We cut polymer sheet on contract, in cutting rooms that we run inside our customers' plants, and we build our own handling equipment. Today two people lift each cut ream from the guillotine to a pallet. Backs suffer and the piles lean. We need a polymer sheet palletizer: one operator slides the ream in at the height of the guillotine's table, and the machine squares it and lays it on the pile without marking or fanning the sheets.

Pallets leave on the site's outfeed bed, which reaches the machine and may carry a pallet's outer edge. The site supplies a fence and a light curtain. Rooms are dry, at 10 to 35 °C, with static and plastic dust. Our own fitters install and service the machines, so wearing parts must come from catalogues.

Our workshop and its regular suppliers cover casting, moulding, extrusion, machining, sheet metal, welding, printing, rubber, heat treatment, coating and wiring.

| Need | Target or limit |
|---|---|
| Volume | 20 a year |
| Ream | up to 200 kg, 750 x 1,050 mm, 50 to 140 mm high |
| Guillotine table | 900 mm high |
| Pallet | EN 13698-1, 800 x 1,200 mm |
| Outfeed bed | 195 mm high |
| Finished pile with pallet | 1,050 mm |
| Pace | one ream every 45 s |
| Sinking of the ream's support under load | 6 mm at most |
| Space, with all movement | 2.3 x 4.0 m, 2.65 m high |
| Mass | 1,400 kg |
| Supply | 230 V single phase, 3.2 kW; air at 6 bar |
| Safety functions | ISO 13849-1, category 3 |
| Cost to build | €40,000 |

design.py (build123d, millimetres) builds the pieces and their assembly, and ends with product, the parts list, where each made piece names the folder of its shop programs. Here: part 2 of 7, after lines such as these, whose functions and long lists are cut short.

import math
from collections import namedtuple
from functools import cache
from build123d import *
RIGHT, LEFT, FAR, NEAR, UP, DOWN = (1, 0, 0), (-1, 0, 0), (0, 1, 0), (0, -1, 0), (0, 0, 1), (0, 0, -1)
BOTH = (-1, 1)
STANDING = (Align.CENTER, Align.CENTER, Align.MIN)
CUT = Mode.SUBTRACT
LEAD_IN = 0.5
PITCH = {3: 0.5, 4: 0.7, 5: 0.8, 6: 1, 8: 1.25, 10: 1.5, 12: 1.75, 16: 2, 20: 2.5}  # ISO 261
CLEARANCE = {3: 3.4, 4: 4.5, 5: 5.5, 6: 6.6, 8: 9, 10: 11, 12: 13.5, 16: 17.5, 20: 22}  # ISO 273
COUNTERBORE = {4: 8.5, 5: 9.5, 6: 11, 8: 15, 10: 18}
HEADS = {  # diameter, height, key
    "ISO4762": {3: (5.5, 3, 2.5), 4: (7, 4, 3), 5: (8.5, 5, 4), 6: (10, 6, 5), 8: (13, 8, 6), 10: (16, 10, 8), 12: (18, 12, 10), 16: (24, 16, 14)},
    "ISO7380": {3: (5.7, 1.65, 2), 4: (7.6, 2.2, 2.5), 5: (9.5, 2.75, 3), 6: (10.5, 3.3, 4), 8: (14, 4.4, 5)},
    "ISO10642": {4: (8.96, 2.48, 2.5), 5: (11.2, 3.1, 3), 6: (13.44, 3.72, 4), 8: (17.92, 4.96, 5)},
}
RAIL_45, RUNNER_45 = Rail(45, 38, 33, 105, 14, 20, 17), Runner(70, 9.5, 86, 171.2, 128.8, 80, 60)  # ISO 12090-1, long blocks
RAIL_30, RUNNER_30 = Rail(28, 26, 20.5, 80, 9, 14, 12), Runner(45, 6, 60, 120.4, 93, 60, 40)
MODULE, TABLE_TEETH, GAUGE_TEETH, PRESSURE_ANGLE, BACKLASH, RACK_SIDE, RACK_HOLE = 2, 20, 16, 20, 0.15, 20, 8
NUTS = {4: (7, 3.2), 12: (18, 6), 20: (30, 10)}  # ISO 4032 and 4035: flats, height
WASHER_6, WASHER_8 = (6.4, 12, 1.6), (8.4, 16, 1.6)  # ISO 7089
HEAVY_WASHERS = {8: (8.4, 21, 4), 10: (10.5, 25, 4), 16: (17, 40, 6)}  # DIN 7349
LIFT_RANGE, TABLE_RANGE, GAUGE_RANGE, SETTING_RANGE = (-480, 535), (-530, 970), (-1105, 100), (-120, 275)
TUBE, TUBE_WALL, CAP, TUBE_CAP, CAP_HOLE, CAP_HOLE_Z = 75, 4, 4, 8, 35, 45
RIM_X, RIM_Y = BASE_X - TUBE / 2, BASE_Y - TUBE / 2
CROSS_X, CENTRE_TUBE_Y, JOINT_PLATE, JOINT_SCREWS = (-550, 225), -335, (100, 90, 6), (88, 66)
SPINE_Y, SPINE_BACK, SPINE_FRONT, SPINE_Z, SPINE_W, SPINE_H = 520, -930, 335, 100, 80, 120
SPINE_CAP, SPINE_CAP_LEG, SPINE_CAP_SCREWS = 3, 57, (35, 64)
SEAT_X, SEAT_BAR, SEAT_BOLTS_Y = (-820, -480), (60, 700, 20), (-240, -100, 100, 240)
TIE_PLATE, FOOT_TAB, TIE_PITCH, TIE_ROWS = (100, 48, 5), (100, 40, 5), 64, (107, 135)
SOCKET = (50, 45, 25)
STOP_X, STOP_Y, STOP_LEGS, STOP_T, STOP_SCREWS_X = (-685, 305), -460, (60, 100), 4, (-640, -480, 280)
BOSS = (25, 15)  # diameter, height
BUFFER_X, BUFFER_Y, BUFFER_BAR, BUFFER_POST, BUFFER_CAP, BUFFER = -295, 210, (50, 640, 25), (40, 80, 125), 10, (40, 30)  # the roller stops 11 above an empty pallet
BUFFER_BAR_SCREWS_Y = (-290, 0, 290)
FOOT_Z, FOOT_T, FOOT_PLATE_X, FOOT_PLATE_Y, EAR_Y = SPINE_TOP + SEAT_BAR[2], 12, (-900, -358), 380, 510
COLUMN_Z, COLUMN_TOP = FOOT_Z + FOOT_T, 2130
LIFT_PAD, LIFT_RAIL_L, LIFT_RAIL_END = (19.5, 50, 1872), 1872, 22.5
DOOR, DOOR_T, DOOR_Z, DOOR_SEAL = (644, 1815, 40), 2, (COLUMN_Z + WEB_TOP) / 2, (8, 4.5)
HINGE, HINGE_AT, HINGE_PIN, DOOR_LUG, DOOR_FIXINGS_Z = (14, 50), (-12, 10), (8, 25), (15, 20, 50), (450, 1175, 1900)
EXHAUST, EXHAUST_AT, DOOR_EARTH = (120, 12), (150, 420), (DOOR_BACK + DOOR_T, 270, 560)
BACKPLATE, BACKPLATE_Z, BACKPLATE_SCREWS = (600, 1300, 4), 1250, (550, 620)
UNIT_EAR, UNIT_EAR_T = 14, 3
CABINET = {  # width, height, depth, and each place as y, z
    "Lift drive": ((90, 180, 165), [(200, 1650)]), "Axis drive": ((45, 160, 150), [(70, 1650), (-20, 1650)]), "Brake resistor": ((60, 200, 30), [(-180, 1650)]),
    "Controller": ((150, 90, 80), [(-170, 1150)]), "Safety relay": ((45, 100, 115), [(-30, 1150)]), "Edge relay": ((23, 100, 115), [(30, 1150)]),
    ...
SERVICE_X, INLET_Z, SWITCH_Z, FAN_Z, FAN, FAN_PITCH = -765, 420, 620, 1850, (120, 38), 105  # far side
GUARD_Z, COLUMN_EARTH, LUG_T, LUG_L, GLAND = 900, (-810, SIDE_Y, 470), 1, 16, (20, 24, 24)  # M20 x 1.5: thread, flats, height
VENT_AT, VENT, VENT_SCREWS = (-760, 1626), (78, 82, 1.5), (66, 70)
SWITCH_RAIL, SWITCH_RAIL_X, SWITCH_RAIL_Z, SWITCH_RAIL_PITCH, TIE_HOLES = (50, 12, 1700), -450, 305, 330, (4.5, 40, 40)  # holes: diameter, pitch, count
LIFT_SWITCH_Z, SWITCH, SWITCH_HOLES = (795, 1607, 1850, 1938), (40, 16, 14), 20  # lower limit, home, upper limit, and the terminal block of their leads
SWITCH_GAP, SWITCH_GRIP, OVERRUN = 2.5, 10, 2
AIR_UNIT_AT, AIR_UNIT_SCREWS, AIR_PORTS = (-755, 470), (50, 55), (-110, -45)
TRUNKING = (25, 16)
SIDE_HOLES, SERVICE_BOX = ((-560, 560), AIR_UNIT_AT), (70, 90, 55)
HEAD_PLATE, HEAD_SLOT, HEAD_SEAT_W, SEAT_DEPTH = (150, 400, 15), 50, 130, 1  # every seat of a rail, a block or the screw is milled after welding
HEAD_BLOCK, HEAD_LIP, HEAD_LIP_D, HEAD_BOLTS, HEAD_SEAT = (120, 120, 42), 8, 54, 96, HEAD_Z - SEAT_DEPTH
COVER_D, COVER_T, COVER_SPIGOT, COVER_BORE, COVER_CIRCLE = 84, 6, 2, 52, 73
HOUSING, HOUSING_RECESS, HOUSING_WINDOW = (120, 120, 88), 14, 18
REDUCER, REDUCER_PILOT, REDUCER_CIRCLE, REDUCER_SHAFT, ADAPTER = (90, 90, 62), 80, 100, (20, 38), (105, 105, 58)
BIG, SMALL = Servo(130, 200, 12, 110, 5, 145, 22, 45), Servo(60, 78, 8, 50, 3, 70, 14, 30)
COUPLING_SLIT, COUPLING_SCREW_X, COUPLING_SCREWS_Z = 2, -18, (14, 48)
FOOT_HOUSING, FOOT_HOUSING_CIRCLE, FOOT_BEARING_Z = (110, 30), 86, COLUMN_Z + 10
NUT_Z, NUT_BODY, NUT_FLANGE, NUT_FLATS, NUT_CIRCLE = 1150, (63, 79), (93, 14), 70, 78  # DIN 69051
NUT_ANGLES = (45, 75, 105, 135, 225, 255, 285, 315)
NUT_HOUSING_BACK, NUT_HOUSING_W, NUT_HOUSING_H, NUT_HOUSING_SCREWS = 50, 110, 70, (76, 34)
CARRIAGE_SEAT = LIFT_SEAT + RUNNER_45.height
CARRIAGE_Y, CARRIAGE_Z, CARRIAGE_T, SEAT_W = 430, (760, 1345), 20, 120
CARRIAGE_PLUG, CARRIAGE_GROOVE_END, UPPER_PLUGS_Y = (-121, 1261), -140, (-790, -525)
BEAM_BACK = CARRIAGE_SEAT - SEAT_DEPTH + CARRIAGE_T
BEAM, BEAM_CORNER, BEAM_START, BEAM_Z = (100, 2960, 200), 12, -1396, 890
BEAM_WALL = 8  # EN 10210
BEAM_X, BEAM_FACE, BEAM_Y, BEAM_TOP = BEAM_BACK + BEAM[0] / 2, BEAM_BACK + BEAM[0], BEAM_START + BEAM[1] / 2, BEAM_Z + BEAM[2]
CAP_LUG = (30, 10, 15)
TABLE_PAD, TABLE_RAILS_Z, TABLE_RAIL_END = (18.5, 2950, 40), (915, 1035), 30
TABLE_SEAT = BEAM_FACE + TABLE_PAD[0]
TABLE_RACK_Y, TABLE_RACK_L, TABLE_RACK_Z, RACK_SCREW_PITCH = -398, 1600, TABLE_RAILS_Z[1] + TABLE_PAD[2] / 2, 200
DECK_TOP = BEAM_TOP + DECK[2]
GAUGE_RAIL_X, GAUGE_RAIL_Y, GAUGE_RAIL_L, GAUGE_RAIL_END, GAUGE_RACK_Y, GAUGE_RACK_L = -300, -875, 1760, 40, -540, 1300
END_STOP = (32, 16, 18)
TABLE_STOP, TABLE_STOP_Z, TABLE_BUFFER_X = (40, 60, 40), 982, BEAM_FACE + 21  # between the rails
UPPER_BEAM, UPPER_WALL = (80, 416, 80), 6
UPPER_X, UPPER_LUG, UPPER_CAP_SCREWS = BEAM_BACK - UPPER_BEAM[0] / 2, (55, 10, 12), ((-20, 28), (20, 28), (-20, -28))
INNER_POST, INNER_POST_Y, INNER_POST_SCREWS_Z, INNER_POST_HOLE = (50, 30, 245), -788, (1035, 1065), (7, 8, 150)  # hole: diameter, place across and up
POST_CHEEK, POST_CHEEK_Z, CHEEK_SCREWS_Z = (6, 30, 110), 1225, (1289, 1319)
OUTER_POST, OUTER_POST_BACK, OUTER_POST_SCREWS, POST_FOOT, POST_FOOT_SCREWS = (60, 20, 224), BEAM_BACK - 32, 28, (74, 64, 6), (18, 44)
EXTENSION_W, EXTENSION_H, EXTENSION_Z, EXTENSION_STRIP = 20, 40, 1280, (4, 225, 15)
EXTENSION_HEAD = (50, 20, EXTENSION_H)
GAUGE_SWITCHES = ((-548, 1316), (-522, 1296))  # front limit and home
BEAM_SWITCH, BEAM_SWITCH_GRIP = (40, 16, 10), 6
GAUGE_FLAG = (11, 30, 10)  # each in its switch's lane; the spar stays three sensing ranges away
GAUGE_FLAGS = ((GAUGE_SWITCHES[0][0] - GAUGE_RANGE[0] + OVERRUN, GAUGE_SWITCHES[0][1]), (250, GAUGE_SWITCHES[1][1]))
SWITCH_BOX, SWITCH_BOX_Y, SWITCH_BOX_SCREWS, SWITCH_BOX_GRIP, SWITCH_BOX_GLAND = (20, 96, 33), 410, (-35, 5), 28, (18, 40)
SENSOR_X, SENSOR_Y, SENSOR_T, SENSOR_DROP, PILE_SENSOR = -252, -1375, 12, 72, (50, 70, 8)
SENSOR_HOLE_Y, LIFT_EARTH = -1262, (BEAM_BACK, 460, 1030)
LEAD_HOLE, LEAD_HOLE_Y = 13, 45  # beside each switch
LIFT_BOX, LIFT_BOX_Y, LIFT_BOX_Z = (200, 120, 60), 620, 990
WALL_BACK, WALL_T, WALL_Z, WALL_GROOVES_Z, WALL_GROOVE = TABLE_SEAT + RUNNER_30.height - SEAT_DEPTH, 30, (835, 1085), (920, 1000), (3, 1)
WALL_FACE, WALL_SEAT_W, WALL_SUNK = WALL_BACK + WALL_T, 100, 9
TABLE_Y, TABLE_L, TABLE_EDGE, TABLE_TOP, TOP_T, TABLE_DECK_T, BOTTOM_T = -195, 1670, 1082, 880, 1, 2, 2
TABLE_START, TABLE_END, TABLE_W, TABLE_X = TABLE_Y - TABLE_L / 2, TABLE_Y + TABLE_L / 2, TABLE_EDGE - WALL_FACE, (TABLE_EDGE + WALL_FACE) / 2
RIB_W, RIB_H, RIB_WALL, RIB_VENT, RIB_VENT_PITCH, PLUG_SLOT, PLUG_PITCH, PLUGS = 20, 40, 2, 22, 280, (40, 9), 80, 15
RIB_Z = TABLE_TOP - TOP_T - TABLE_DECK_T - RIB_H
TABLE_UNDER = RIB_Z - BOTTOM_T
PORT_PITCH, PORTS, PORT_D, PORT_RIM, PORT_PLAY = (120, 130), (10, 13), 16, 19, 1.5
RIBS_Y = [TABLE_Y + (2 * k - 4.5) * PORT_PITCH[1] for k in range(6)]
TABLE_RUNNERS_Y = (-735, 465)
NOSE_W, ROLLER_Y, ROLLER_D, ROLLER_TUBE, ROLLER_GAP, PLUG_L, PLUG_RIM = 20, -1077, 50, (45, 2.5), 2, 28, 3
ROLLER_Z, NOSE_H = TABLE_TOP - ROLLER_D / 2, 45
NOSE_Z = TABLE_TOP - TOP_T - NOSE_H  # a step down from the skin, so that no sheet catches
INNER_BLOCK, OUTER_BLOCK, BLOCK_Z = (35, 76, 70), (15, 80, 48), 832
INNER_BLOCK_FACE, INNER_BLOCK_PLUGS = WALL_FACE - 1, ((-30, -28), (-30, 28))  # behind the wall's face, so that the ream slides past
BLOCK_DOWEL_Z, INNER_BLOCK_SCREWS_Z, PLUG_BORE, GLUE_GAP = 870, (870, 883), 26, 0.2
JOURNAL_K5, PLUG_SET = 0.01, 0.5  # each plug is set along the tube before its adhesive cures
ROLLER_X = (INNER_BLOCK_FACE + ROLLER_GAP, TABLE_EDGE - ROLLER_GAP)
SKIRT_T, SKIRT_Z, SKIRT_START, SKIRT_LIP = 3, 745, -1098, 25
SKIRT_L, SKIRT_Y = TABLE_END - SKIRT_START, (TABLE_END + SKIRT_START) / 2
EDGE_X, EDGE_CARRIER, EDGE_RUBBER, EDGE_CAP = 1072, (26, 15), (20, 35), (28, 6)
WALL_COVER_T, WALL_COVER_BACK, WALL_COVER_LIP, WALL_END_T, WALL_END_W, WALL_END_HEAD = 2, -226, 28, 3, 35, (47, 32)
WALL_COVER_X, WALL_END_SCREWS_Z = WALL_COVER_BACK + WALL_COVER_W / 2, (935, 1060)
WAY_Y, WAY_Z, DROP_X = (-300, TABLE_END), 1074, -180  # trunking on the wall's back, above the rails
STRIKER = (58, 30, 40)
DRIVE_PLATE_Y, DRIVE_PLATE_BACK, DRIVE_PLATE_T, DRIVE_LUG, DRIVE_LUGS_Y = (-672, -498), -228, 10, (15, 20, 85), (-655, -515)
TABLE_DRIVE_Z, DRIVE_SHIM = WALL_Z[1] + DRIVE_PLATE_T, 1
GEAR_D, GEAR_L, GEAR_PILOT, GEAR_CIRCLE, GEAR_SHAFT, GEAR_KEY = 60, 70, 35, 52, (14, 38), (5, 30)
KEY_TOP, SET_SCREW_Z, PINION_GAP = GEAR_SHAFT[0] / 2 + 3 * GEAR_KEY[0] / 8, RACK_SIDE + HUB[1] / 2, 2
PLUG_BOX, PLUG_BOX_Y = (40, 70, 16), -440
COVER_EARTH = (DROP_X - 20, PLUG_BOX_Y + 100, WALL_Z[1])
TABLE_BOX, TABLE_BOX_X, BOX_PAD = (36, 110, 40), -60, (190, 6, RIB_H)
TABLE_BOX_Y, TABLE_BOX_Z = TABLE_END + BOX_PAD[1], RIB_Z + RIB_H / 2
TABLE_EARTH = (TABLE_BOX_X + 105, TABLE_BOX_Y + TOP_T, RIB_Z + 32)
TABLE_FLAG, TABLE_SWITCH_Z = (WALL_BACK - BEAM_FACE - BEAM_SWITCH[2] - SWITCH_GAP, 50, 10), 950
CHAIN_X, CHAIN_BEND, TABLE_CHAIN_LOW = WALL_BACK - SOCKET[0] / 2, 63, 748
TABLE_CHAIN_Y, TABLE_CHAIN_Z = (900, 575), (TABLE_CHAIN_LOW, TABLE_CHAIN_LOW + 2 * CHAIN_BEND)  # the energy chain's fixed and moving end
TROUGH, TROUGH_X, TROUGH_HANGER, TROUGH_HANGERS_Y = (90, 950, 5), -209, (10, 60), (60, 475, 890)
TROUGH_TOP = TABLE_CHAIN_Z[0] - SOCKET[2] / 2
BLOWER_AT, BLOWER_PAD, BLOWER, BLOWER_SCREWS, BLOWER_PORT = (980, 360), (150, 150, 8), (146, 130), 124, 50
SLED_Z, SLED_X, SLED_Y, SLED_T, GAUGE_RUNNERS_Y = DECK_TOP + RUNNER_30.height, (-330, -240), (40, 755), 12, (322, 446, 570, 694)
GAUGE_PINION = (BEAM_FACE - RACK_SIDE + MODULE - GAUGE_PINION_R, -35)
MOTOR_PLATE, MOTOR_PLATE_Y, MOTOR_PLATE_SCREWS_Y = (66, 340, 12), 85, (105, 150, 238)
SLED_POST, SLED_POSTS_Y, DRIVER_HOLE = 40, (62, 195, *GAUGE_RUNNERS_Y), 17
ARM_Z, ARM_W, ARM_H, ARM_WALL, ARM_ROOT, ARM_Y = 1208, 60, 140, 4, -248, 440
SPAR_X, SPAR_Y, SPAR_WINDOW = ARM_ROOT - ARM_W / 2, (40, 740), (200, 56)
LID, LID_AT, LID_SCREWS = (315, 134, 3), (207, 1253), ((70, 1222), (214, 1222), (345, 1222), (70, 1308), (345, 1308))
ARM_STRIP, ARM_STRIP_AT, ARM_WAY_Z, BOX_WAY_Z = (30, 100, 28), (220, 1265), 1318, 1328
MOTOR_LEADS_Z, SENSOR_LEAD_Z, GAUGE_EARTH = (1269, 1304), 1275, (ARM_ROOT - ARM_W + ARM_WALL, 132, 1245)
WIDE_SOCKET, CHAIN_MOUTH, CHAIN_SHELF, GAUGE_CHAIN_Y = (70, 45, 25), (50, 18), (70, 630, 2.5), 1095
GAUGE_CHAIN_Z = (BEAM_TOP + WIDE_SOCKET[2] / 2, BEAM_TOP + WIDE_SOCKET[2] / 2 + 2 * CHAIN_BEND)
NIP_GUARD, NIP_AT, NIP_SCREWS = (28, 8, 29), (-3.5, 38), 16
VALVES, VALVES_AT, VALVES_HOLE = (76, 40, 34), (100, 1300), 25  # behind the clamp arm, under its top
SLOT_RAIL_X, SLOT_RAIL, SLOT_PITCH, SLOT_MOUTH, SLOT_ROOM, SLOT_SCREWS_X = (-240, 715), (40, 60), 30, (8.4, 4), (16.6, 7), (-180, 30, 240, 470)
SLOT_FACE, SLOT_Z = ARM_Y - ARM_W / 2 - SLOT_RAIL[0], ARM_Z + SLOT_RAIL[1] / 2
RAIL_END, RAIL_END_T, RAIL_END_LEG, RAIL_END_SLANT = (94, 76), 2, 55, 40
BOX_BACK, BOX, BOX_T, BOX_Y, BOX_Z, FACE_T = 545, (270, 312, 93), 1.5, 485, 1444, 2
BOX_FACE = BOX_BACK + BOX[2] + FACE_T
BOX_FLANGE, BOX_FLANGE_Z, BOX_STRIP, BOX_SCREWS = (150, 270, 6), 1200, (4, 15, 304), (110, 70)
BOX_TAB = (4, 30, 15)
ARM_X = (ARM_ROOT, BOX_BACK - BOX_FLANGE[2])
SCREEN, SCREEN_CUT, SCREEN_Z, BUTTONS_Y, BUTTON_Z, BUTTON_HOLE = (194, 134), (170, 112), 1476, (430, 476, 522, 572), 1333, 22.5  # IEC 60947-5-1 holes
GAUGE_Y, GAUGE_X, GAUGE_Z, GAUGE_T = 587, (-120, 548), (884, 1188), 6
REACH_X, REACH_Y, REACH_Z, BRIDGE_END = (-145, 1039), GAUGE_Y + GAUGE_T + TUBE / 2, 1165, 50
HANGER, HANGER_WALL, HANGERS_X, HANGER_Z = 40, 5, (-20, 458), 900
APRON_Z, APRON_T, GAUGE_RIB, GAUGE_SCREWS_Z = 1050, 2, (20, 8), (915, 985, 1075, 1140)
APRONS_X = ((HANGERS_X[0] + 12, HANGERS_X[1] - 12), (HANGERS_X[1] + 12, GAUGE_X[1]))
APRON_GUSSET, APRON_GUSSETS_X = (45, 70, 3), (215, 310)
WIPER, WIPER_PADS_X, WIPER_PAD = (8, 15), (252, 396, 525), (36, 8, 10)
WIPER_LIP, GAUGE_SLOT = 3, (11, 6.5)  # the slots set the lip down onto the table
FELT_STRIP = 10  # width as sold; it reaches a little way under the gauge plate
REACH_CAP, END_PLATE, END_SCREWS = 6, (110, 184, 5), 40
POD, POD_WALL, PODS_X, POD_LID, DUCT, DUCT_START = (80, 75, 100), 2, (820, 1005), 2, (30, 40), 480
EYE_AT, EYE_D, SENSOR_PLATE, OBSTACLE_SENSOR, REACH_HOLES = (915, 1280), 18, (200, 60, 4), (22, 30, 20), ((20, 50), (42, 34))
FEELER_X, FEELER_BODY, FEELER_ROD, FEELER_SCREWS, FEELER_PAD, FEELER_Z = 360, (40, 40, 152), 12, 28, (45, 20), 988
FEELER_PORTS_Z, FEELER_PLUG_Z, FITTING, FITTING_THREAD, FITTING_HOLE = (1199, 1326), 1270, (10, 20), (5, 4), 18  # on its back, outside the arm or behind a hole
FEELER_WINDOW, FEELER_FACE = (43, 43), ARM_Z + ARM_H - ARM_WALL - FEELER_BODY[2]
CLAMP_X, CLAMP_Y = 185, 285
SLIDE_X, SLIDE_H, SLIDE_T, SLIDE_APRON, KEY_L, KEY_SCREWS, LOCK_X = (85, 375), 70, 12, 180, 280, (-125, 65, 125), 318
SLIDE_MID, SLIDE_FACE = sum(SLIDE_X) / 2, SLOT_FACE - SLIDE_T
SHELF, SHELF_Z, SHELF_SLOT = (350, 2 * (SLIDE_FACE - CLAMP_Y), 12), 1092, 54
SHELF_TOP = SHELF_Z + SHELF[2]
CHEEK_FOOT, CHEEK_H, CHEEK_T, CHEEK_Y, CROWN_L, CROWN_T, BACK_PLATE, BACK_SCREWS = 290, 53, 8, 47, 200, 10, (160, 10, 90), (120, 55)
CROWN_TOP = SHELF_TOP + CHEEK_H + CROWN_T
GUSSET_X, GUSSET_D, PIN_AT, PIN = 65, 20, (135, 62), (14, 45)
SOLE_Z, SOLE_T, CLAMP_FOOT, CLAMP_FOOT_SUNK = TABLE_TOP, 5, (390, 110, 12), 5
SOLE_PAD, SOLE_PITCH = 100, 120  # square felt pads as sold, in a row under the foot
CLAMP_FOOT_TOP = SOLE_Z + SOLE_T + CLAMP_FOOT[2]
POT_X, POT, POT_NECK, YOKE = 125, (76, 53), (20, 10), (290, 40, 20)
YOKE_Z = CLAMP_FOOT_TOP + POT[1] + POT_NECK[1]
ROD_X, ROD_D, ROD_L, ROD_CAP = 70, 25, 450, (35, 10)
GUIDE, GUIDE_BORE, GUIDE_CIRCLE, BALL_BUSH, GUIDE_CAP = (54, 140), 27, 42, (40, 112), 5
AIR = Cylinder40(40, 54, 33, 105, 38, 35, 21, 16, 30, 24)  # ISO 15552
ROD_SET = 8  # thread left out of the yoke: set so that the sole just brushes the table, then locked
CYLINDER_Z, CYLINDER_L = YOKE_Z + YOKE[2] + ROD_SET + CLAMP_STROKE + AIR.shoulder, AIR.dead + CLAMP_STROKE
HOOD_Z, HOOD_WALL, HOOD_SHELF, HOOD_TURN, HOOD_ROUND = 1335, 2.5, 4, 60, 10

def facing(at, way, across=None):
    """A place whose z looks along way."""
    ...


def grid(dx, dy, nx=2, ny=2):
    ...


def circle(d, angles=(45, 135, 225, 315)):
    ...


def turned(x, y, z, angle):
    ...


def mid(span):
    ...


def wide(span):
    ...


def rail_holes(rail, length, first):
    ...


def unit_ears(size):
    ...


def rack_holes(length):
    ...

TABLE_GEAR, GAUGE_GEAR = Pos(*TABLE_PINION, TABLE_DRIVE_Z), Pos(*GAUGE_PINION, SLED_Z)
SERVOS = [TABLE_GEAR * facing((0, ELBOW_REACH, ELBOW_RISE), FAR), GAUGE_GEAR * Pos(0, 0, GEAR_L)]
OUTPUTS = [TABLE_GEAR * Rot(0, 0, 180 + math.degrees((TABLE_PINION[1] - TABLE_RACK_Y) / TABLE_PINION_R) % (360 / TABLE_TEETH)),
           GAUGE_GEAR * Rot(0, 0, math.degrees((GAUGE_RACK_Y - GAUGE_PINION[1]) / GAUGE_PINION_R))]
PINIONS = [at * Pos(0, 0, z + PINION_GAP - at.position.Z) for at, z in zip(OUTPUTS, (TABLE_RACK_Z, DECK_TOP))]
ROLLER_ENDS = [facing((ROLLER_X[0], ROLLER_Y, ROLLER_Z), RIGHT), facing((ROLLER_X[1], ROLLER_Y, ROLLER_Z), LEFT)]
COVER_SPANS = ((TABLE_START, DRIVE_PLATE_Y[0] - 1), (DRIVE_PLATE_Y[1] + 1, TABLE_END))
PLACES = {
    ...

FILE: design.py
    "Upper beam grommet": [facing((BEAM_BACK - UPPER_WALL, y + LEAD_HOLE_Y, z), RIGHT) for y, z in GAUGE_SWITCHES],
    "Trough": [Pos(TROUGH_X, TROUGH[1] / 2, TROUGH_TOP - TROUGH[2])],
    "Trough hanger": [Pos(TROUGH_X - (TROUGH[0] - TROUGH_HANGER[0]) / 2, y, TROUGH_TOP) for y in TROUGH_HANGERS_Y],
    "Lift chain socket": [Pos(CHAIN_X, TABLE_CHAIN_Y[0] + SOCKET[1] / 2, TROUGH_TOP)],
    "Beam chain socket": [Pos(SPAR_X, GAUGE_CHAIN_Y - WIDE_SOCKET[1] / 2, BEAM_TOP)],
    "Chain shelf": [Pos(SPAR_X, GAUGE_CHAIN_Y + CHAIN_SHELF[1] / 2, BEAM_TOP)],
    "Lift earth lug": [facing(LIFT_EARTH, LEFT)],
    "Sensor bracket": [facing((SENSOR_X - SENSOR_T / 2, SENSOR_Y, BEAM_Z), RIGHT)],
    "Pile sensor": [Pos(SENSOR_X, SENSOR_Y + 5, BEAM_Z - SENSOR_DROP - PILE_SENSOR[2])],
    "Lift junction box": [facing((BEAM_BACK, LIFT_BOX_Y, LIFT_BOX_Z), LEFT, NEAR)],
    "Table block": [facing((TABLE_SEAT, y, z), RIGHT) for y in TABLE_RUNNERS_Y for z in TABLE_RAILS_Z],
    "Wall": [facing((WALL_BACK, TABLE_Y, mid(WALL_Z)), RIGHT)],
    "Table top": [Pos(TABLE_X, TABLE_Y, TABLE_TOP - TOP_T)],
    "Table deck": [Pos(TABLE_X, TABLE_Y, RIB_Z + RIB_H)],
    "Air valve": [Pos(TABLE_X + x, TABLE_Y + y, TABLE_TOP) for x, y in grid(*PORT_PITCH, *PORTS)],
    "Table rib": [Pos(TABLE_X - RIB_W / 2, y, RIB_Z) for y in RIBS_Y],
    "Table end rim": [turned(TABLE_X - RIB_W / 2, TABLE_Y + s * (TABLE_L - RIB_W) / 2, RIB_Z, 90 - 90 * s) for s in BOTH],
    "Table edge rim": [Pos(TABLE_EDGE - RIB_W / 2, TABLE_Y, RIB_Z)],
    "Table bottom": [Pos(TABLE_X, TABLE_Y, TABLE_UNDER)],
    "Blower pad": [facing((*BLOWER_AT, TABLE_UNDER), DOWN)],
    "Blower": [facing((*BLOWER_AT, TABLE_UNDER - BLOWER_PAD[2]), DOWN)],
    "Nose bar": [Pos(mid(ROLLER_X), TABLE_START - NOSE_W / 2, NOSE_Z)],
    "Skirt": [facing((TABLE_EDGE + SKIRT_T, SKIRT_Y, (SKIRT_Z + TABLE_TOP) / 2), LEFT, NEAR)],
    "Edge carrier": [facing((EDGE_X, SKIRT_Y, SKIRT_Z), DOWN)],
    "Safety edge": [facing((EDGE_X, SKIRT_Y, SKIRT_Z - EDGE_CARRIER[1]), DOWN)],
    "Edge cap": [facing((EDGE_X, SKIRT_START, SKIRT_Z), DOWN)],
    "Inner roller block": [facing((INNER_BLOCK_FACE - INNER_BLOCK[0], TABLE_START - INNER_BLOCK[1] / 2, BLOCK_Z + INNER_BLOCK[2] / 2), RIGHT)],
    "Outer roller block": [facing((TABLE_EDGE, TABLE_START - OUTER_BLOCK[1] / 2, BLOCK_Z + OUTER_BLOCK[2] / 2), RIGHT)],
    "Block dowel": [facing((TABLE_EDGE - 10, TABLE_START - NOSE_W / 2, BLOCK_DOWEL_Z), RIGHT)],
    "Roller stub": ROLLER_ENDS,
    "Roller bearing inner": ROLLER_ENDS,
    "Short wall cover": [facing((WALL_COVER_X, mid(COVER_SPANS[0]), WALL_Z[1] + WALL_COVER_T), DOWN)],
    "Long wall cover": [facing((WALL_COVER_X, mid(COVER_SPANS[1]), WALL_Z[1] + WALL_COVER_T), DOWN)],
    "Wall end plate": [facing((WALL_FACE, TABLE_START, WALL_Z[1]), NEAR)],
    "Wall trunking": [Pos(WALL_BACK - TRUNKING[0] / 2, mid(WAY_Y), WAY_Z - TRUNKING[1] / 2)],
    "Striker": [Pos(WALL_BACK - STRIKER[0] / 2, TABLE_Y, TABLE_STOP_Z - STRIKER[2] / 2)],
    "Drive plate": [TABLE_GEAR],
    "Drive lug": [Pos(WALL_BACK - DRIVE_SHIM - DRIVE_LUG[0] / 2, y, WALL_Z[1] - DRIVE_LUG[2]) for y in DRIVE_LUGS_Y],
    "Drive shim": [Pos(WALL_BACK - DRIVE_SHIM / 2, y, WALL_Z[1] - DRIVE_LUG[2]) for y in DRIVE_LUGS_Y],
    "Table reducer": [TABLE_GEAR],
    "Table motor": [SERVOS[0]],
    "Table encoder": [SERVOS[0] * Pos(0, 0, SMALL.length)],
    "Plug box": [Pos(DROP_X - 10, PLUG_BOX_Y, WALL_Z[1] + WALL_COVER_T)],
    "Plug box nut": [Pos(DROP_X - 10, PLUG_BOX_Y + y, WALL_Z[1] - NUTS[4][1]) for _, y in unit_ears(PLUG_BOX)],
    "Cover earth lug": [facing(COVER_EARTH, DOWN, NEAR)],
    "Cover earth nut": [Pos(*COVER_EARTH) * Pos(0, 0, -LUG_T - NUTS[4][1])],
    "Table box pad": [Pos(TABLE_BOX_X + 20, TABLE_END + BOX_PAD[1] / 2, RIB_Z)],
    "Table earth lug": [facing(TABLE_EARTH, FAR, LEFT)],
    "Table flag": [Pos(WALL_BACK - TABLE_FLAG[0] / 2, TABLE_Y, TABLE_SWITCH_Z - TABLE_FLAG[2] / 2)],
    "Table chain socket": [Pos(CHAIN_X, TABLE_CHAIN_Y[1] + SOCKET[1] / 2, TABLE_CHAIN_Z[1] - SOCKET[2] / 2)],
    "Table junction box": [facing((TABLE_BOX_X, TABLE_BOX_Y, TABLE_BOX_Z), FAR, UP)],
    "Table reducer output": [OUTPUTS[0]],
    "Table pinion": [PINIONS[0]],
    "Pinion set screw": [at * facing((KEY_TOP, 0, SET_SCREW_Z), RIGHT) for at in PINIONS],
    "Table reducer input": [SERVOS[0]],
    "Table motor rotor": [SERVOS[0]],
    "Roller tube": [ROLLER_ENDS[0] * Pos(0, 0, PLUG_RIM + PLUG_SET)],
    "Roller sleeve": [ROLLER_ENDS[0]],
    "Roller plug": ROLLER_ENDS,
    "Roller bearing outer": ROLLER_ENDS,
    "Gauge block": [turned(GAUGE_RAIL_X, y, DECK_TOP, 90) for y in GAUGE_RUNNERS_Y],
    "Sled": [Pos(mid(SLED_X), mid(SLED_Y), SLED_Z)],
    "Motor plate": [GAUGE_GEAR],
    "Motor plate washer": [Pos(GAUGE_PINION[0], y, SLED_Z + SLED_T) for y in MOTOR_PLATE_SCREWS_Y],
    "Sled post": [Pos(SPAR_X, y, SLED_Z + SLED_T) for y in SLED_POSTS_Y],
    "Spar": [Pos(SPAR_X, mid(SPAR_Y), ARM_Z)],
    "Spar front cap": [facing((SPAR_X, SPAR_Y[0], ARM_Z + ARM_H / 2), NEAR)],
    "Spar back cap": [facing((SPAR_X, SPAR_Y[1] + CAP, ARM_Z + ARM_H / 2), NEAR)],
    "Gauge chain socket": [Pos(SPAR_X, SPAR_Y[1] + CAP + WIDE_SOCKET[1] / 2, GAUGE_CHAIN_Z[1] - WIDE_SOCKET[2] / 2)],
    "Lead grommet": [*[facing((GAUGE_PINION[0], SPAR_Y[0], z), NEAR) for z in MOTOR_LEADS_Z], facing((SPAR_X, SPAR_Y[1], SENSOR_LEAD_Z), FAR)],
    "Gauge flag": [Pos(ARM_ROOT - ARM_W - GAUGE_FLAG[0] / 2, y + GAUGE_FLAG[1] / 2, z - GAUGE_FLAG[2] / 2) for y, z in GAUGE_FLAGS],
    "Nip guard": [GAUGE_GEAR * Pos(NIP_AT[0], s * NIP_AT[1], -MOTOR_PLATE[2] - NIP_GUARD[2]) for s in BOTH],
    "Gauge earth lug": [facing(GAUGE_EARTH, RIGHT)],
    "Spar grommet": [facing((ARM_ROOT, ARM_Y, ARM_WAY_Z), LEFT), facing((FEELER_X, ARM_Y + ARM_W / 2 - ARM_WALL, FEELER_PLUG_Z), FAR)],
    "Spar lid": [facing((ARM_ROOT, *LID_AT), RIGHT)],
    "Arm terminal strip": [facing((ARM_ROOT - ARM_W + ARM_WALL, *ARM_STRIP_AT), RIGHT, UP)],
    "Valve bank": [facing((VALVES_AT[0], ARM_Y + ARM_W / 2, VALVES_AT[1]), FAR)],
    "Gauge reducer": [GAUGE_GEAR],
    "Gauge motor": [SERVOS[1]],
    "Gauge encoder": [SERVOS[1] * Pos(0, 0, SMALL.length)],
    "Clamp arm": [Pos(mid(ARM_X), ARM_Y, ARM_Z)],
    "Box flange": [facing((ARM_X[1], BOX_Y, BOX_FLANGE_Z), RIGHT)],
    "Slot rail": [Pos(SLOT_RAIL_X[0], SLOT_FACE, SLOT_Z)],
    "Rail end cover": [facing((SLOT_RAIL_X[1] + RAIL_END_T, SLOT_FACE - 2 * RAIL_END_T + RAIL_END[0] / 2, ARM_Z + RAIL_END[1] / 2), LEFT, NEAR)],
    "Operator box": [facing((BOX_BACK, BOX_Y, BOX_Z), RIGHT)],
    "Box grommet": [facing((BOX_BACK, ARM_Y, BOX_WAY_Z), RIGHT)],
    "Box strip": [Pos(BOX_BACK + BOX[2] - BOX_STRIP[0] / 2, BOX_Y + s * (BOX[0] / 2 - BOX_T - BOX_STRIP[1] / 2), BOX_Z - BOX_STRIP[2] / 2) for s in BOTH],
    "Box tab": [Pos(BOX_BACK + BOX[2] - BOX_TAB[0] / 2, BOX_Y, BOX_Z + s * (BOX[1] / 2 - BOX_T - BOX_TAB[2] / 2) - BOX_TAB[2] / 2) for s in BOTH],
    "Operator panel": [facing((BOX_BACK + BOX[2], BOX_Y, BOX_Z), RIGHT)],
    "Touch screen": [facing((BOX_FACE, BOX_Y, SCREEN_Z), RIGHT)],
    "Stop button": [facing((BOX_FACE, BUTTONS_Y[0], BUTTON_Z), RIGHT)],
    "Start button": [facing((BOX_FACE, y, BUTTON_Z), RIGHT) for y in BUTTONS_Y[1:3]],
    "Emergency stop": [facing((BOX_FACE, BUTTONS_Y[3], BUTTON_Z), RIGHT)],
    "Emergency stop collar": [facing((BOX_FACE, BUTTONS_Y[3], BUTTON_Z), RIGHT)],
    "Button nut": [facing((BOX_FACE - FACE_T, y, BUTTON_Z), LEFT) for y in BUTTONS_Y],
    "Arm bridge": [Pos((ARM_ROOT + BRIDGE_END) / 2, REACH_Y, REACH_Z + TUBE)],
    "Gauge arm": [Pos(mid(REACH_X), REACH_Y, REACH_Z)],
    "Gauge arm cap": [facing((REACH_X[1], REACH_Y, REACH_Z + TUBE / 2), RIGHT)],
    "Gauge hanger": [Pos(x, GAUGE_Y + GAUGE_T + HANGER / 2, HANGER_Z) for x in HANGERS_X],
    "Gauge plate": [facing((mid(GAUGE_X), GAUGE_Y + GAUGE_T, mid(GAUGE_Z)), NEAR)],
    "Wide apron": [facing((mid(APRONS_X[0]), GAUGE_Y, (APRON_Z + GAUGE_Z[1]) / 2), NEAR)],
    "Narrow apron": [facing((mid(APRONS_X[1]), GAUGE_Y, (APRON_Z + GAUGE_Z[1]) / 2), NEAR)],
    "Apron gusset": [facing((x, GAUGE_Y - APRON_T, GAUGE_Z[1]), RIGHT) for x in APRON_GUSSETS_X],
    "Gauge rib": [Pos(x, GAUGE_Y - GAUGE_RIB[1] / 2, HANGER_Z) for x in HANGERS_X],
    "Wiper strip": [Pos(mid(GAUGE_X), GAUGE_Y - WIPER[0] / 2, TABLE_TOP + WIPER_LIP)],
    "Wiper lip": [Pos(mid(GAUGE_X), GAUGE_Y - WIPER[0] + FELT_STRIP / 2, TABLE_TOP)],
    "Wiper pad": [Pos(x, GAUGE_Y - WIPER[0] / 2, TABLE_TOP + WIPER_LIP + WIPER[1]) for x in WIPER_PADS_X],
    "End plate": [facing((REACH_X[1] + REACH_CAP, REACH_Y - TUBE / 2 - 2 + END_PLATE[0] / 2, REACH_Z - 2 + END_PLATE[1] / 2), RIGHT)],
    "Sensor guard": [Pos(x, REACH_Y, REACH_Z + TUBE) for x in PODS_X],
    "Sensor guard lid": [Pos(x, REACH_Y, REACH_Z + TUBE + POD[2]) for x in PODS_X],
    "Guard rail": [Pos((DUCT_START + REACH_X[1] + REACH_CAP) / 2, REACH_Y + (TUBE + DUCT[0]) / 2, REACH_Z + TUBE + POD[2] - DUCT[1])],
    "Sensor plate": [facing((mid(PODS_X), REACH_Y + TUBE / 2 + SENSOR_PLATE[2], REACH_Z + TUBE + SENSOR_PLATE[1] / 2), NEAR)],
    "Obstacle sensor": [facing((EYE_AT[0], REACH_Y + TUBE / 2 + SENSOR_PLATE[2], EYE_AT[1]), FAR, UP)],
    "Feeler cylinder": [Pos(FEELER_X, ARM_Y, FEELER_FACE)],
    "Feeler piston": [Pos(FEELER_X, ARM_Y, FEELER_FACE)],
    "Feeler rod": [Pos(FEELER_X, ARM_Y, FEELER_Z + FEELER_PAD[1])],
    "Feeler collar": [Pos(FEELER_X, ARM_Y, FEELER_Z)],
    "Feeler tip": [Pos(FEELER_X, ARM_Y, FEELER_Z)],
    "Feeler fitting": [facing((FEELER_X, ARM_Y + FEELER_BODY[1] / 2, z), FAR) for z in FEELER_PORTS_Z],
    "Gauge reducer output": [OUTPUTS[1]],
    "Gauge pinion": [PINIONS[1]],
    "Gauge reducer input": [SERVOS[1]],
    "Gauge motor rotor": [SERVOS[1]],
    "Slide plate": [facing((SLIDE_MID, SLOT_FACE, SLOT_Z), NEAR)],
    "Slide key": [facing((SLIDE_MID, SLOT_FACE, SLOT_Z + s * SLOT_PITCH / 2), FAR) for s in BOTH],
    "Lock screw": [facing((LOCK_X, SLOT_FACE, SLOT_Z), NEAR)],
    "Clamp shelf": [Pos(CLAMP_X, CLAMP_Y, SHELF_Z)],
    "Clamp cheek": [facing((CLAMP_X, CLAMP_Y + s * CHEEK_Y + CHEEK_T / 2, SHELF_TOP), NEAR) for s in BOTH],
    "Clamp gusset": [facing((CLAMP_X + s * GUSSET_X - CHEEK_T / 2, CLAMP_Y - CHEEK_Y - CHEEK_T / 2, SHELF_TOP), RIGHT) for s in BOTH],
    "Clamp crown": [Pos(CLAMP_X, CLAMP_Y, CROWN_TOP - CROWN_T)],
    "Clamp back plate": [Pos(CLAMP_X, SLIDE_FACE - BACK_PLATE[1] / 2, SHELF_TOP)],
    "Shelf pin": [Pos(CLAMP_X + s * PIN_AT[0], CLAMP_Y - PIN_AT[1], SHELF_TOP) for s in BOTH],
    "Cylinder spacer": [Pos(CLAMP_X, CLAMP_Y, CROWN_TOP)],
    "Clamp cylinder": [Pos(CLAMP_X, CLAMP_Y, CYLINDER_Z)],
    "Cylinder hood": [turned(CLAMP_X, CLAMP_Y, HOOD_Z, HOOD_TURN)],
    "Hood washer": [Pos(CLAMP_X + s * AIR.screws / 2, CLAMP_Y + s * AIR.screws / 2, CYLINDER_Z + CYLINDER_L + HOOD_SHELF) for s in BOTH],
    "Guide tube": [Pos(CLAMP_X + s * ROD_X, CLAMP_Y, CROWN_TOP) for s in BOTH],

    "Ball bush": [Pos(CLAMP_X + s * ROD_X, CLAMP_Y, CROWN_TOP + GUIDE[1] - GUIDE_CAP - BALL_BUSH[1]) for s in BOTH],
    "Guide cap": [Pos(CLAMP_X + s * ROD_X, CLAMP_Y, CROWN_TOP + GUIDE[1]) for s in BOTH],
    "Clamp piston": [Pos(CLAMP_X, CLAMP_Y, YOKE_Z + YOKE[2] + ROD_SET)],
    "Rod end nut": [Pos(CLAMP_X, CLAMP_Y, YOKE_Z + YOKE[2])],
    "Yoke": [Pos(CLAMP_X, CLAMP_Y, YOKE_Z)],
    "Foot post": [Pos(CLAMP_X + s * POT_X, CLAMP_Y, CLAMP_FOOT_TOP) for s in BOTH],
    "Clamp foot": [Pos(CLAMP_X, CLAMP_Y, SOLE_Z + SOLE_T)],
    "Clamp sole": [Pos(CLAMP_X + x, CLAMP_Y, SOLE_Z) for x, _ in grid(SOLE_PITCH, 0, 3, 1)],
    "Guide rod": [Pos(CLAMP_X + s * ROD_X, CLAMP_Y, CLAMP_FOOT_TOP) for s in BOTH],
    "Rod cap": [Pos(CLAMP_X + s * ROD_X, CLAMP_Y, CLAMP_FOOT_TOP + ROD_L) for s in BOTH],
}


def on(piece, points, z=0, way=UP):
    """Places at these points of every copy of a piece."""
    return [at * facing((*p, z)[:3], way) for at in PLACES[piece] for p in points]


def row(way, points):
    return [facing(p, way) for p in points]


# Each set of screws: its standard, the thickness that it clamps, and where the heads sit.
SCREWS = {
    "Spine cap screw": ("ISO7380 M8x16", SPINE_CAP, [facing((SPINE_FRONT - SPINE_CAP_SCREWS[0], s * (SPINE_Y + SPINE_CAP),
        SPINE_Z + (SPINE_H + k * SPINE_CAP_SCREWS[1]) / 2), (0, s, 0)) for s in BOTH for k in BOTH]),
    "Joint screw": ("ISO7380 M5x12", JOINT_PLATE[2], [facing((x + dx, s * (SPINE_Y + JOINT_PLATE[2]), SPINE_Z + SPINE_H / 2 + dz), (0, s, 0))
        for s in BOTH for x in (*CROSS_X, -RIM_X) for dx, dz in grid(*JOINT_SCREWS)]
        + row(RIGHT, [(SPINE_FRONT + JOINT_PLATE[2], CENTRE_TUBE_Y + y, SPINE_Z + SPINE_H / 2 + z) for y, z in grid(*JOINT_SCREWS)])),
    "Tab screw": ("ISO7380 M8x16", FOOT_TAB[2], on("Foot tab", [(s * TIE_PITCH / 2, -10) for s in BOTH], FOOT_TAB[2])),
    "Tie screw": ("ISO7380 M8x16", TIE_PLATE[2], on("Tie plate", grid(TIE_PITCH, wide(TIE_ROWS)), TIE_PLATE[2])),
    "Pallet stop screw": ("ISO4762 M10x16", STOP_T, on("Stop boss", [(0, 0)], BOSS[1] + STOP_T)),
    "Buffer bar screw": ("ISO4762 M6x35", BUFFER_BAR[2], on("Buffer bar", [(0, y) for y in BUFFER_BAR_SCREWS_Y], BUFFER_BAR[2])),
    "Column bolt": ("ISO4762 M16x30", FOOT_T, row(UP, [(x, y, COLUMN_Z) for x in SEAT_X for y in SEAT_BOLTS_Y])),
    "Ear bolt": ("ISO4762 M16x35", FOOT_T + HEAVY_WASHERS[16][2], on("Ear washer", [(0, 0)], HEAVY_WASHERS[16][2])),
    "Lift rail screw": ("ISO4762 M12x35", RAIL_45.height - RAIL_45.sink, on("Lift rail", rail_holes(RAIL_45, LIFT_RAIL_L, LIFT_RAIL_END), RAIL_45.height - RAIL_45.sink)),
    "Vent screw": ("ISO7380 M3x6", VENT[2], on("Vent plate", grid(*VENT_SCREWS), VENT[2])),
    "Switch rail screw": ("ISO7380 M5x20", SWITCH_RAIL[1], on("Switch rail",
        [(-15, -SWITCH_RAIL[1] / 2, SWITCH_RAIL[2] / 2 + z) for _, z in grid(0, SWITCH_RAIL_PITCH, 1, 6)], way=NEAR)),
    "Fixed switch screw": ("ISO4762 M3x16", SWITCH_GRIP, [at for name in ("Fixed switch", "Switch terminal block", "Pallet sensor")
        for at in on(name, grid(SWITCH_HOLES, 0, 2, 1), SWITCH_GRIP)]),
    "Air unit screw": ("ISO4762 M5x10", 3, on("Air unit", [(s * AIR_UNIT_SCREWS[0] / 2, AIR_UNIT_SCREWS[1]) for s in BOTH], 3)),
    "Door screw": ("ISO4762 M5x25", DOOR_LUG[0], on("Door lug", [(-DOOR_LUG[0] / 2, -2, DOOR_LUG[2] / 2)], way=LEFT)),
    "Exhaust screw": ("ISO4762 M4x20", EXHAUST[1] + DOOR_T, on("Exhaust filter", grid(FAN_PITCH, FAN_PITCH), EXHAUST[1])),
    "Door earth screw": ("ISO7380 M4x8", DOOR_T + LUG_T, on("Door earth lug", [(0, 0)], -DOOR_T, DOWN)),
    "Backplate screw": ("ISO4762 M10x16", BACKPLATE[2], on("Backplate boss", [(0, 0)], BOSS[1] + BACKPLATE[2])),
    "Cabinet screw": ("ISO4762 M4x8", UNIT_EAR_T, [at for name, (size, _) in CABINET.items() for at in on(name, unit_ears(size), UNIT_EAR_T)]),
    "Service screw": ("ISO4762 M4x8", UNIT_EAR_T, [at for name in ("Mains inlet", "Main switch", "Guard socket", "Dump valve")
        for at in on(name, unit_ears(SERVICE_BOX), UNIT_EAR_T)]),
    "Fan screw": ("ISO4762 M4x45", FAN[1], on("Filter fan", grid(FAN_PITCH, FAN_PITCH), FAN[1])),
    "Column earth screw": ("ISO4762 M4x6", LUG_T, on("Column earth lug", [(0, 0)], LUG_T)),
    "Foot housing screw": ("ISO4762 M8x45", FOOT_HOUSING[1] + HEAVY_WASHERS[8][2], on("Foot housing washer", [(0, 0)], HEAVY_WASHERS[8][2])),
    "Bearing cover screw": ("ISO4762 M5x16", COVER_T, on("Bearing cover", circle(COVER_CIRCLE), COVER_T)),
    "Head bolt": ("ISO4762 M10x80", HEAVY_WASHERS[10][2] + HEAD_PLATE[2] - SEAT_DEPTH + HEAD_BLOCK[2], on("Head washer", [(0, 0)], HEAVY_WASHERS[10][2])),
    "Lift reducer screw": ("ISO4762 M6x40", 28, on("Coupling housing", circle(REDUCER_CIRCLE), HOUSING[2] - 28, DOWN)),
    "Lift motor screw": ("ISO4762 M8x25", BIG.flange, on("Lift motor", circle(BIG.circle), BIG.flange)),
    "Coupling screw": ("ISO4762 M6x20", 9, on("Coupling", [(COUPLING_SCREW_X, 9 - COUPLING_SLIT / 2, z) for z in COUPLING_SCREWS_Z], way=FAR)),
    "Ball nut screw": ("ISO4762 M8x25", NUT_FLANGE[1], on("Ball nut", circle(NUT_CIRCLE, NUT_ANGLES), -NUT_FLANGE[1], DOWN)),
    "Nut housing screw": ("ISO4762 M10x25", 8, row(RIGHT, [(CARRIAGE_SEAT + 8, y, NUT_Z + NUT_HOUSING_H / 2 + z) for y, z in grid(*NUT_HOUSING_SCREWS)])),
    "Lift block screw": ("ISO4762 M10x20", 8, on("Lift block", grid(RUNNER_45.along, RUNNER_45.across), RUNNER_45.height + 8)),
    "Beam cap screw": ("ISO7380 M6x12", CAP, on("Beam cap", grid(0, BEAM[2] - 2 * BEAM_WALL - CAP_LUG[2], 1, 2), CAP)),
    "Table rail screw": ("ISO4762 M8x25", RAIL_30.height - RAIL_30.sink,
        on("Table rail", rail_holes(RAIL_30, TABLE_PAD[1], TABLE_RAIL_END), RAIL_30.height - RAIL_30.sink)),
    "Gauge rail screw": ("ISO4762 M8x25", RAIL_30.height - RAIL_30.sink,
        on("Gauge rail", rail_holes(RAIL_30, GAUGE_RAIL_L, GAUGE_RAIL_END), RAIL_30.height - RAIL_30.sink)),
    "Rack screw": ("ISO4762 M5x20", 14, on("Table rack", rack_holes(TABLE_RACK_L), 14) + on("Gauge rack", rack_holes(GAUGE_RACK_L), 14)),
    "End stop screw": ("ISO4762 M6x25", END_STOP[2], on("End stop", [(RACK_HOLE - END_STOP[0] / 2, 0)], END_STOP[2])),
    "Upper cap screw": ("ISO7380 M5x12", CAP, on("Upper beam cap", UPPER_CAP_SCREWS, CAP)),
    "Frame plug": ("ISO7380 M8x10", 0, [facing((BEAM_BACK, *CARRIAGE_PLUG), RIGHT), *row(UP, [(UPPER_X, y, CARRIAGE_Z[1]) for y in UPPER_PLUGS_Y])]),
    "Switch box screw": ("ISO4762 M4x35", SWITCH_BOX_GRIP, on("Switch box", [(0, y) for y in SWITCH_BOX_SCREWS], SWITCH_BOX_GRIP)),
    "Extension strip screw": ("ISO7380 M4x10", EXTENSION_STRIP[0], on("Extension strip",
        [(EXTENSION_STRIP[0] / 2, y, EXTENSION_STRIP[2] / 2) for _, y in grid(0, 100, 1, 3)], way=RIGHT)),
    "Inner post screw": ("ISO4762 M6x60", INNER_POST[0], row(LEFT, [(BEAM_BACK - INNER_POST[0], INNER_POST_Y, z) for z in INNER_POST_SCREWS_Z])),
    "Cheek screw": ("ISO7380 M6x12", POST_CHEEK[0], row(RIGHT, [(BEAM_BACK + POST_CHEEK[0], INNER_POST_Y, z) for z in CHEEK_SCREWS_Z])),
    "Outer post screw": ("ISO7380 M6x30", OUTER_POST[1], on("Extension head",
        [(s * OUTER_POST_SCREWS / 2, -EXTENSION_HEAD[1] / 2 - OUTER_POST[1], EXTENSION_H / 2) for s in BOTH], way=NEAR)),
    "Post foot screw": ("ISO4762 M6x12", POST_FOOT[2], on("Post foot", [(POST_FOOT_SCREWS[0], s * POST_FOOT_SCREWS[1] / 2) for s in BOTH], POST_FOOT[2])),
    "Beam switch screw": ("ISO4762 M3x12", BEAM_SWITCH_GRIP, on("Beam switch", grid(SWITCH_HOLES, 0, 2, 1), BEAM_SWITCH_GRIP)),
    "Lift earth screw": ("ISO4762 M4x6", LUG_T, on("Lift earth lug", [(0, 0)], LUG_T)),
    "Sensor bracket screw": ("ISO4762 M4x40", 34, row(DOWN, [(SENSOR_X, SENSOR_Y + y, BEAM_Z - 34) for y in (69, 84)])),
    "Pile sensor screw": ("ISO7380 M4x16", PILE_SENSOR[2], on("Pile sensor", [(0, 6), (0, 26)], 0, DOWN)),
    "Lift box screw": ("ISO4762 M4x8", UNIT_EAR_T, on("Lift junction box", unit_ears(LIFT_BOX), UNIT_EAR_T)),
    "Table block screw": ("ISO4762 M8x30", WALL_T - WALL_SUNK - SEAT_DEPTH,
        on("Table block", grid(RUNNER_30.along, RUNNER_30.across), WALL_FACE - WALL_SUNK - TABLE_SEAT)),
    "Blower screw": ("ISO4762 M6x12", 6, on("Blower", grid(BLOWER_SCREWS, BLOWER_SCREWS), 6)),
    "Edge screw": ("ISO7380 M3x6", 3, on("Edge carrier", grid(0, 270, 1, 7), 3)),
    "Inner block screw": ("ISO4762 M6x40", 30, row(NEAR, [(WALL_BACK + WALL_T / 2, TABLE_START - 30, z) for z in INNER_BLOCK_SCREWS_Z])),
    "Inner block plug": ("ISO10642 M4x10", HEADS["ISO10642"][4][1], on("Inner roller block", INNER_BLOCK_PLUGS, INNER_BLOCK[0])),
    "Inner stub screw": ("ISO4762 M8x20", 6, [ROLLER_ENDS[0] * facing((0, 0, -ROLLER_GAP - 6), DOWN)]),
    "Outer block screw": ("ISO4762 M8x20", 6, row(RIGHT, [(TABLE_EDGE + 6, TABLE_START - NOSE_W / 2, ROLLER_Z)])),
    "Outer stub screw": ("ISO4762 M8x20", 6, [ROLLER_ENDS[1] * facing((0, 0, -ROLLER_GAP - 6), DOWN)]),
    "Wall cover screw": ("ISO7380 M5x10", WALL_COVER_T, row(UP, [(WALL_BACK + WALL_T / 2, mid(span) + y, WALL_Z[1] + WALL_COVER_T)
        for span, n in zip(COVER_SPANS, (2, 4)) for _, y in grid(0, (wide(span) - 60) / (n - 1), 1, n)])),
    "Wall end screw": ("ISO7380 M5x10", WALL_END_T, row(NEAR, [(WALL_BACK + WALL_T / 2, TABLE_START - WALL_END_T, z) for z in WALL_END_SCREWS_Z])),
    "Drive lug screw": ("ISO4762 M8x35", WALL_T - WALL_SUNK + DRIVE_SHIM,
        row(RIGHT, [(WALL_FACE - WALL_SUNK, y, TABLE_RAILS_Z[1] + s * RUNNER_30.across / 2) for y in DRIVE_LUGS_Y for s in BOTH])),
    "Table reducer screw": ("ISO4762 M5x20", DRIVE_PLATE_T, on("Table reducer", circle(GEAR_CIRCLE), -DRIVE_PLATE_T, DOWN)),
    "Table motor screw": ("ISO4762 M4x16", SMALL.flange, on("Table motor", circle(SMALL.circle), SMALL.flange)),
    "Plug box screw": ("ISO4762 M4x10", UNIT_EAR_T + WALL_COVER_T, on("Plug box", unit_ears(PLUG_BOX), UNIT_EAR_T)),
    "Cover earth screw": ("ISO7380 M4x8", WALL_COVER_T + LUG_T, on("Cover earth lug", [(0, 0)], -WALL_COVER_T, DOWN)),
    "Table earth screw": ("ISO4762 M4x6", LUG_T + TOP_T, on("Table earth lug", [(0, 0)], LUG_T)),
    "Table box screw": ("ISO4762 M4x8", UNIT_EAR_T, on("Table junction box", unit_ears(TABLE_BOX), UNIT_EAR_T)),
    "Gauge block screw": ("ISO4762 M8x20", SLED_T, on("Gauge block", grid(RUNNER_30.along, RUNNER_30.across), RUNNER_30.height + SLED_T)),
    "Motor plate screw": ("ISO4762 M8x25", SLED_T + WASHER_8[2], on("Motor plate washer", [(0, 0)], WASHER_8[2])),
    "Nip guard screw": ("ISO4762 M4x20", MOTOR_PLATE[2], on("Nip guard", grid(NIP_SCREWS, 0, 2, 1), NIP_GUARD[2] + MOTOR_PLATE[2])),
    "Gauge reducer screw": ("ISO4762 M5x20", MOTOR_PLATE[2], on("Gauge reducer", circle(GEAR_CIRCLE), -MOTOR_PLATE[2], DOWN)),
    "Gauge earth screw": ("ISO4762 M4x6", LUG_T, on("Gauge earth lug", [(0, 0)], LUG_T)),
    "Spar lid screw": ("ISO7380 M4x8", LID[2], row(RIGHT, [(ARM_ROOT + LID[2], y, z) for y, z in LID_SCREWS])),
    "Arm strip screw": ("ISO4762 M4x8", UNIT_EAR_T, on("Arm terminal strip", unit_ears(ARM_STRIP), UNIT_EAR_T)),
    "Valve bank screw": ("ISO4762 M4x8", UNIT_EAR_T, on("Valve bank", unit_ears(VALVES), UNIT_EAR_T)),
    "Gauge motor screw": ("ISO4762 M4x16", SMALL.flange, on("Gauge motor", circle(SMALL.circle), SMALL.flange)),
    "Slot rail screw": ("ISO4762 M6x16", ARM_WALL, row(FAR, [(x, ARM_Y - ARM_W / 2 + ARM_WALL, SLOT_Z) for x in SLOT_SCREWS_X])),
    "Setting stop": ("ISO4762 M6x12", 0, row(NEAR, [(x + travel + s * HEADS["ISO4762"][6][0] / 2, SLOT_FACE, SLOT_Z)
        for x, travel, s in zip(SLIDE_X, SETTING_RANGE, BOTH)])),
    "Rail end screw": ("ISO7380 M5x12", RAIL_END_T, row(RIGHT, [(SLOT_RAIL_X[1] + RAIL_END_T, SLOT_FACE + y, SLOT_Z) for y in (13, 32)])),
    "Box screw": ("ISO7380 M6x8", BOX_T, on("Operator box", [(x, y - 30) for x, y in grid(*BOX_SCREWS)], BOX_T)),
    "Panel screw": ("ISO7380 M4x8", FACE_T, on("Operator panel", grid(BOX[0] - 2 * BOX_T - BOX_STRIP[1], BOX_STRIP[2] / 2 - 8, 2, 3)
        + grid(0, BOX[1] - 2 * BOX_T - BOX_TAB[2], 1, 2), FACE_T)),
    "Screen screw": ("ISO4762 M3x6", FACE_T, on("Touch screen", grid(SCREEN[0] - 12, SCREEN[1] - 12), -FACE_T, DOWN)),
    "Apron screw": ("ISO7380 M4x8", APRON_T, on("Wide apron", grid(wide(APRONS_X[0]) - 50, 80), APRON_T) + on("Narrow apron", grid(0, 80, 1, 2), APRON_T)),
    "Gauge screw": ("ISO10642 M5x20", GAUGE_RIB[1] + GAUGE_T, row(NEAR, [(x, GAUGE_Y - GAUGE_RIB[1], z) for x in HANGERS_X for z in GAUGE_SCREWS_Z])),
    "Wiper screw": ("ISO10642 M4x16", WIPER[0], on("Wiper strip", [(x, -WIPER[0] / 2, WIPER[1] / 2) for x, _ in grid(155, 0, 5, 1)], way=NEAR)),
    "End plate screw": ("ISO7380 M5x12", END_PLATE[2], on("Gauge arm cap", grid(END_SCREWS, END_SCREWS), REACH_CAP + END_PLATE[2])),
    "Obstacle sensor screw": ("ISO4762 M4x8", UNIT_EAR_T, on("Obstacle sensor", unit_ears(OBSTACLE_SENSOR), UNIT_EAR_T)),
    "Feeler screw": ("ISO10642 M5x12", ARM_WALL, on("Feeler cylinder", grid(FEELER_SCREWS, FEELER_SCREWS), FEELER_BODY[2] + ARM_WALL)),
    "Slide key screw": ("ISO4762 M4x20", SLIDE_T, on("Slide key", [(x, 0) for x in KEY_SCREWS], -SLIDE_T, DOWN)),
    "Back plate screw": ("ISO4762 M8x20", SLIDE_T, row(FAR, [(CLAMP_X + x, SLOT_FACE, SHELF_TOP + 50 + z) for x, z in grid(*BACK_SCREWS)])),
    "Shelf pin screw": ("ISO4762 M6x20", SHELF[2], on("Shelf pin", [(0, 0)], -SHELF[2], DOWN)),
    "Cylinder screw": ("ISO10642 M6x50", CYLINDER_Z - CROWN_TOP + CROWN_T, on("Clamp crown", grid(AIR.screws, AIR.screws), 0, DOWN)),
    "Hood screw": ("ISO4762 M6x16", HOOD_SHELF + WASHER_6[2], on("Hood washer", [(0, 0)], WASHER_6[2])),
    "Guide screw": ("ISO10642 M5x20", CROWN_T, on("Guide tube", circle(GUIDE_CIRCLE), -CROWN_T, DOWN)),
    "Yoke screw": ("ISO4762 M10x40", YOKE[2], on("Yoke", grid(2 * POT_X, 0, 2, 1), YOKE[2])),
    "Clamp foot screw": ("ISO7380 M8x20", CLAMP_FOOT[2] - CLAMP_FOOT_SUNK,
        on("Clamp foot", [(s * x, 0) for x in (ROD_X, POT_X) for s in BOTH], CLAMP_FOOT_SUNK, DOWN)),
    "Rod cap screw": ("ISO10642 M8x25", ROD_CAP[1], on("Rod cap", [(0, 0)], ROD_CAP[1])),
}
PLACES.update({name: places for name, (_, _, places) in SCREWS.items()})


def screw_sizes(standard):
    kind, size = standard.split(" M")
    return kind, *map(int, size.split("x"))


# ---- Features, called inside a BuildPart

def block(size, at=(0, 0, 0), mode=Mode.ADD):
    with Locations(at):
        Box(*size, align=STANDING, mode=mode)


def disc(d, z0, z1, points=((0, 0),), mode=Mode.ADD):
    with Locations(*[(x, y, min(z0, z1)) for x, y in points]):
        Cylinder(d / 2, abs(z1 - z0), align=STANDING, mode=mode)


def bore(d, z0, z1, points=((0, 0),)):
    disc(d, z0, z1, points, CUT)


def drilled(d, depth, way, points):
    """Holes that start at the points and run along way."""
    with Locations(*row(way, points)):
        Cylinder(d / 2, depth, align=STANDING, mode=CUT)


def plate(size, corner, at=(0, 0, 0), way=UP, mode=Mode.ADD):
    with BuildSketch(facing(at, way)) as outline:
        RectangleRounded(size[0], size[1], corner)
    extrude(outline.sketch, size[2], dir=way, mode=mode)


def prism(points, length, plane=Plane.XY, mode=Mode.ADD):
    with BuildSketch(plane) as outline:
        Polygon(*points, align=None)
    extrude(outline.sketch, length, dir=plane.z_dir, mode=mode)


def lathe(profile):
    """A body of revolution about z, from its radii and heights."""
    with BuildSketch(Plane.XZ) as half:
        Polygon(*profile, align=None)
    revolve(half.sketch, Axis.Z)


def tube(size, wall, way, corner=None):
    """A hollow section along way, lying on z = 0, with the corners of EN 10219 unless given."""
    corner = corner or 2 * wall
    w, h, length = {RIGHT: (size[1], size[2], size[0]), FAR: (size[0], size[2], size[1]), UP: size}[way]
    with BuildSketch(facing(Vector(0, 0, size[2] / 2) - Vector(way) * (length / 2), way)) as section:
        RectangleRounded(w, h, corner)
        RectangleRounded(w - 2 * wall, h - 2 * wall, corner - wall, mode=CUT)
    extrude(section.sketch, length, dir=way)


def folded(w, h, t, flanges):
    """A sheet of w by h outside with flanges {side: height} bent up at an inside radius of t, and relieved corners."""
    inset = {side: (2 * t + LEAD_IN) * (side in flanges) for side in (LEFT, RIGHT, NEAR, FAR)}
    xs, ys = (inset[LEFT] - w / 2, w / 2 - inset[RIGHT]), (inset[NEAR] - h / 2, h / 2 - inset[FAR])
    block((wide(xs), wide(ys), t), (mid(xs), mid(ys), 0))
    for side, high in flanges.items():
        heel, length = ((side[0] * w / 2, mid(ys), 0), wide(ys)) if side[0] else ((mid(xs), side[1] * h / 2, 0), wide(xs))
        with BuildSketch(Plane(heel, x_dir=side, z_dir=Vector(side).cross(Vector(UP)))) as section:
            with BuildLine():
                Polyline((-2 * t, 0), (-3 * t, 0), (-3 * t, t), (-2 * t, t))
                RadiusArc((-2 * t, t), (-t, 2 * t), -t)
                Polyline((-t, 2 * t), (-t, high), (0, high), (0, 2 * t))
                RadiusArc((0, 2 * t), (-2 * t, 0), 2 * t)
            make_face()
        extrude(section.sketch, length / 2, both=True)


def lead_in(part, d, z, size=LEAD_IN):
    """Chamfers the rim of diameter d at height z."""
    chamfer([e for e in part.edges().filter_by(GeomType.CIRCLE) if abs(2 * e.radius - d) < 0.001 and abs(e.arc_center.Z - z) < 0.001], size)


def seats(piece, screws, box, z0, z1):
    """The seats, in the piece's own frame, of those screws whose stretch from z0 to z1 meets the box of any of its copies."""
    found = {}
    for at in PLACES[piece]:
        for seat in (at.inverse() * s for s in PLACES[screws]):
            a, b = ((seat * Pos(0, 0, z)).position for z in (z0, z1))
            if all(min(p, q) < hi - 0.01 and max(p, q) > lo + 0.01 for p, q, lo, hi in zip(a, b, box.min, box.max)):
                found[tuple(round(v, 2) + 0 for v in seat.position)] = seat
    return list(found.values())


def along_screws(part, piece, screws, d, z0, z1):
    with Locations(*seats(piece, screws, part.part.bounding_box(), z0, z1)):
        bore(d, z0, z1)


def clearance(part, piece, screws, sunk=0):
    """Clearance holes for a set of screws, countersunk for flat heads, or counterbored so deep."""
    standard, grip, _ = SCREWS[screws]
    kind, d, _ = screw_sizes(standard)
    along_screws(part, piece, screws, CLEARANCE[d], -grip, 0)
    if sunk:
        along_screws(part, piece, screws, COUNTERBORE[d], 0, sunk)
    if kind == "ISO10642" and (heads := seats(piece, screws, part.part.bounding_box(), -1, 0)):
        rim = HEADS[kind][d][0] / 2
        with Locations(*heads):
            Cone(d / 2, rim, rim - d / 2, align=(Align.CENTER, Align.CENTER, Align.MAX), mode=CUT)


def thread_span(screws, depth=None):
    standard, grip, _ = SCREWS[screws]
    _, d, length = screw_sizes(standard)
    return d, -grip, -grip - (depth or math.ceil(length - grip + 3.5 * PITCH[d]))
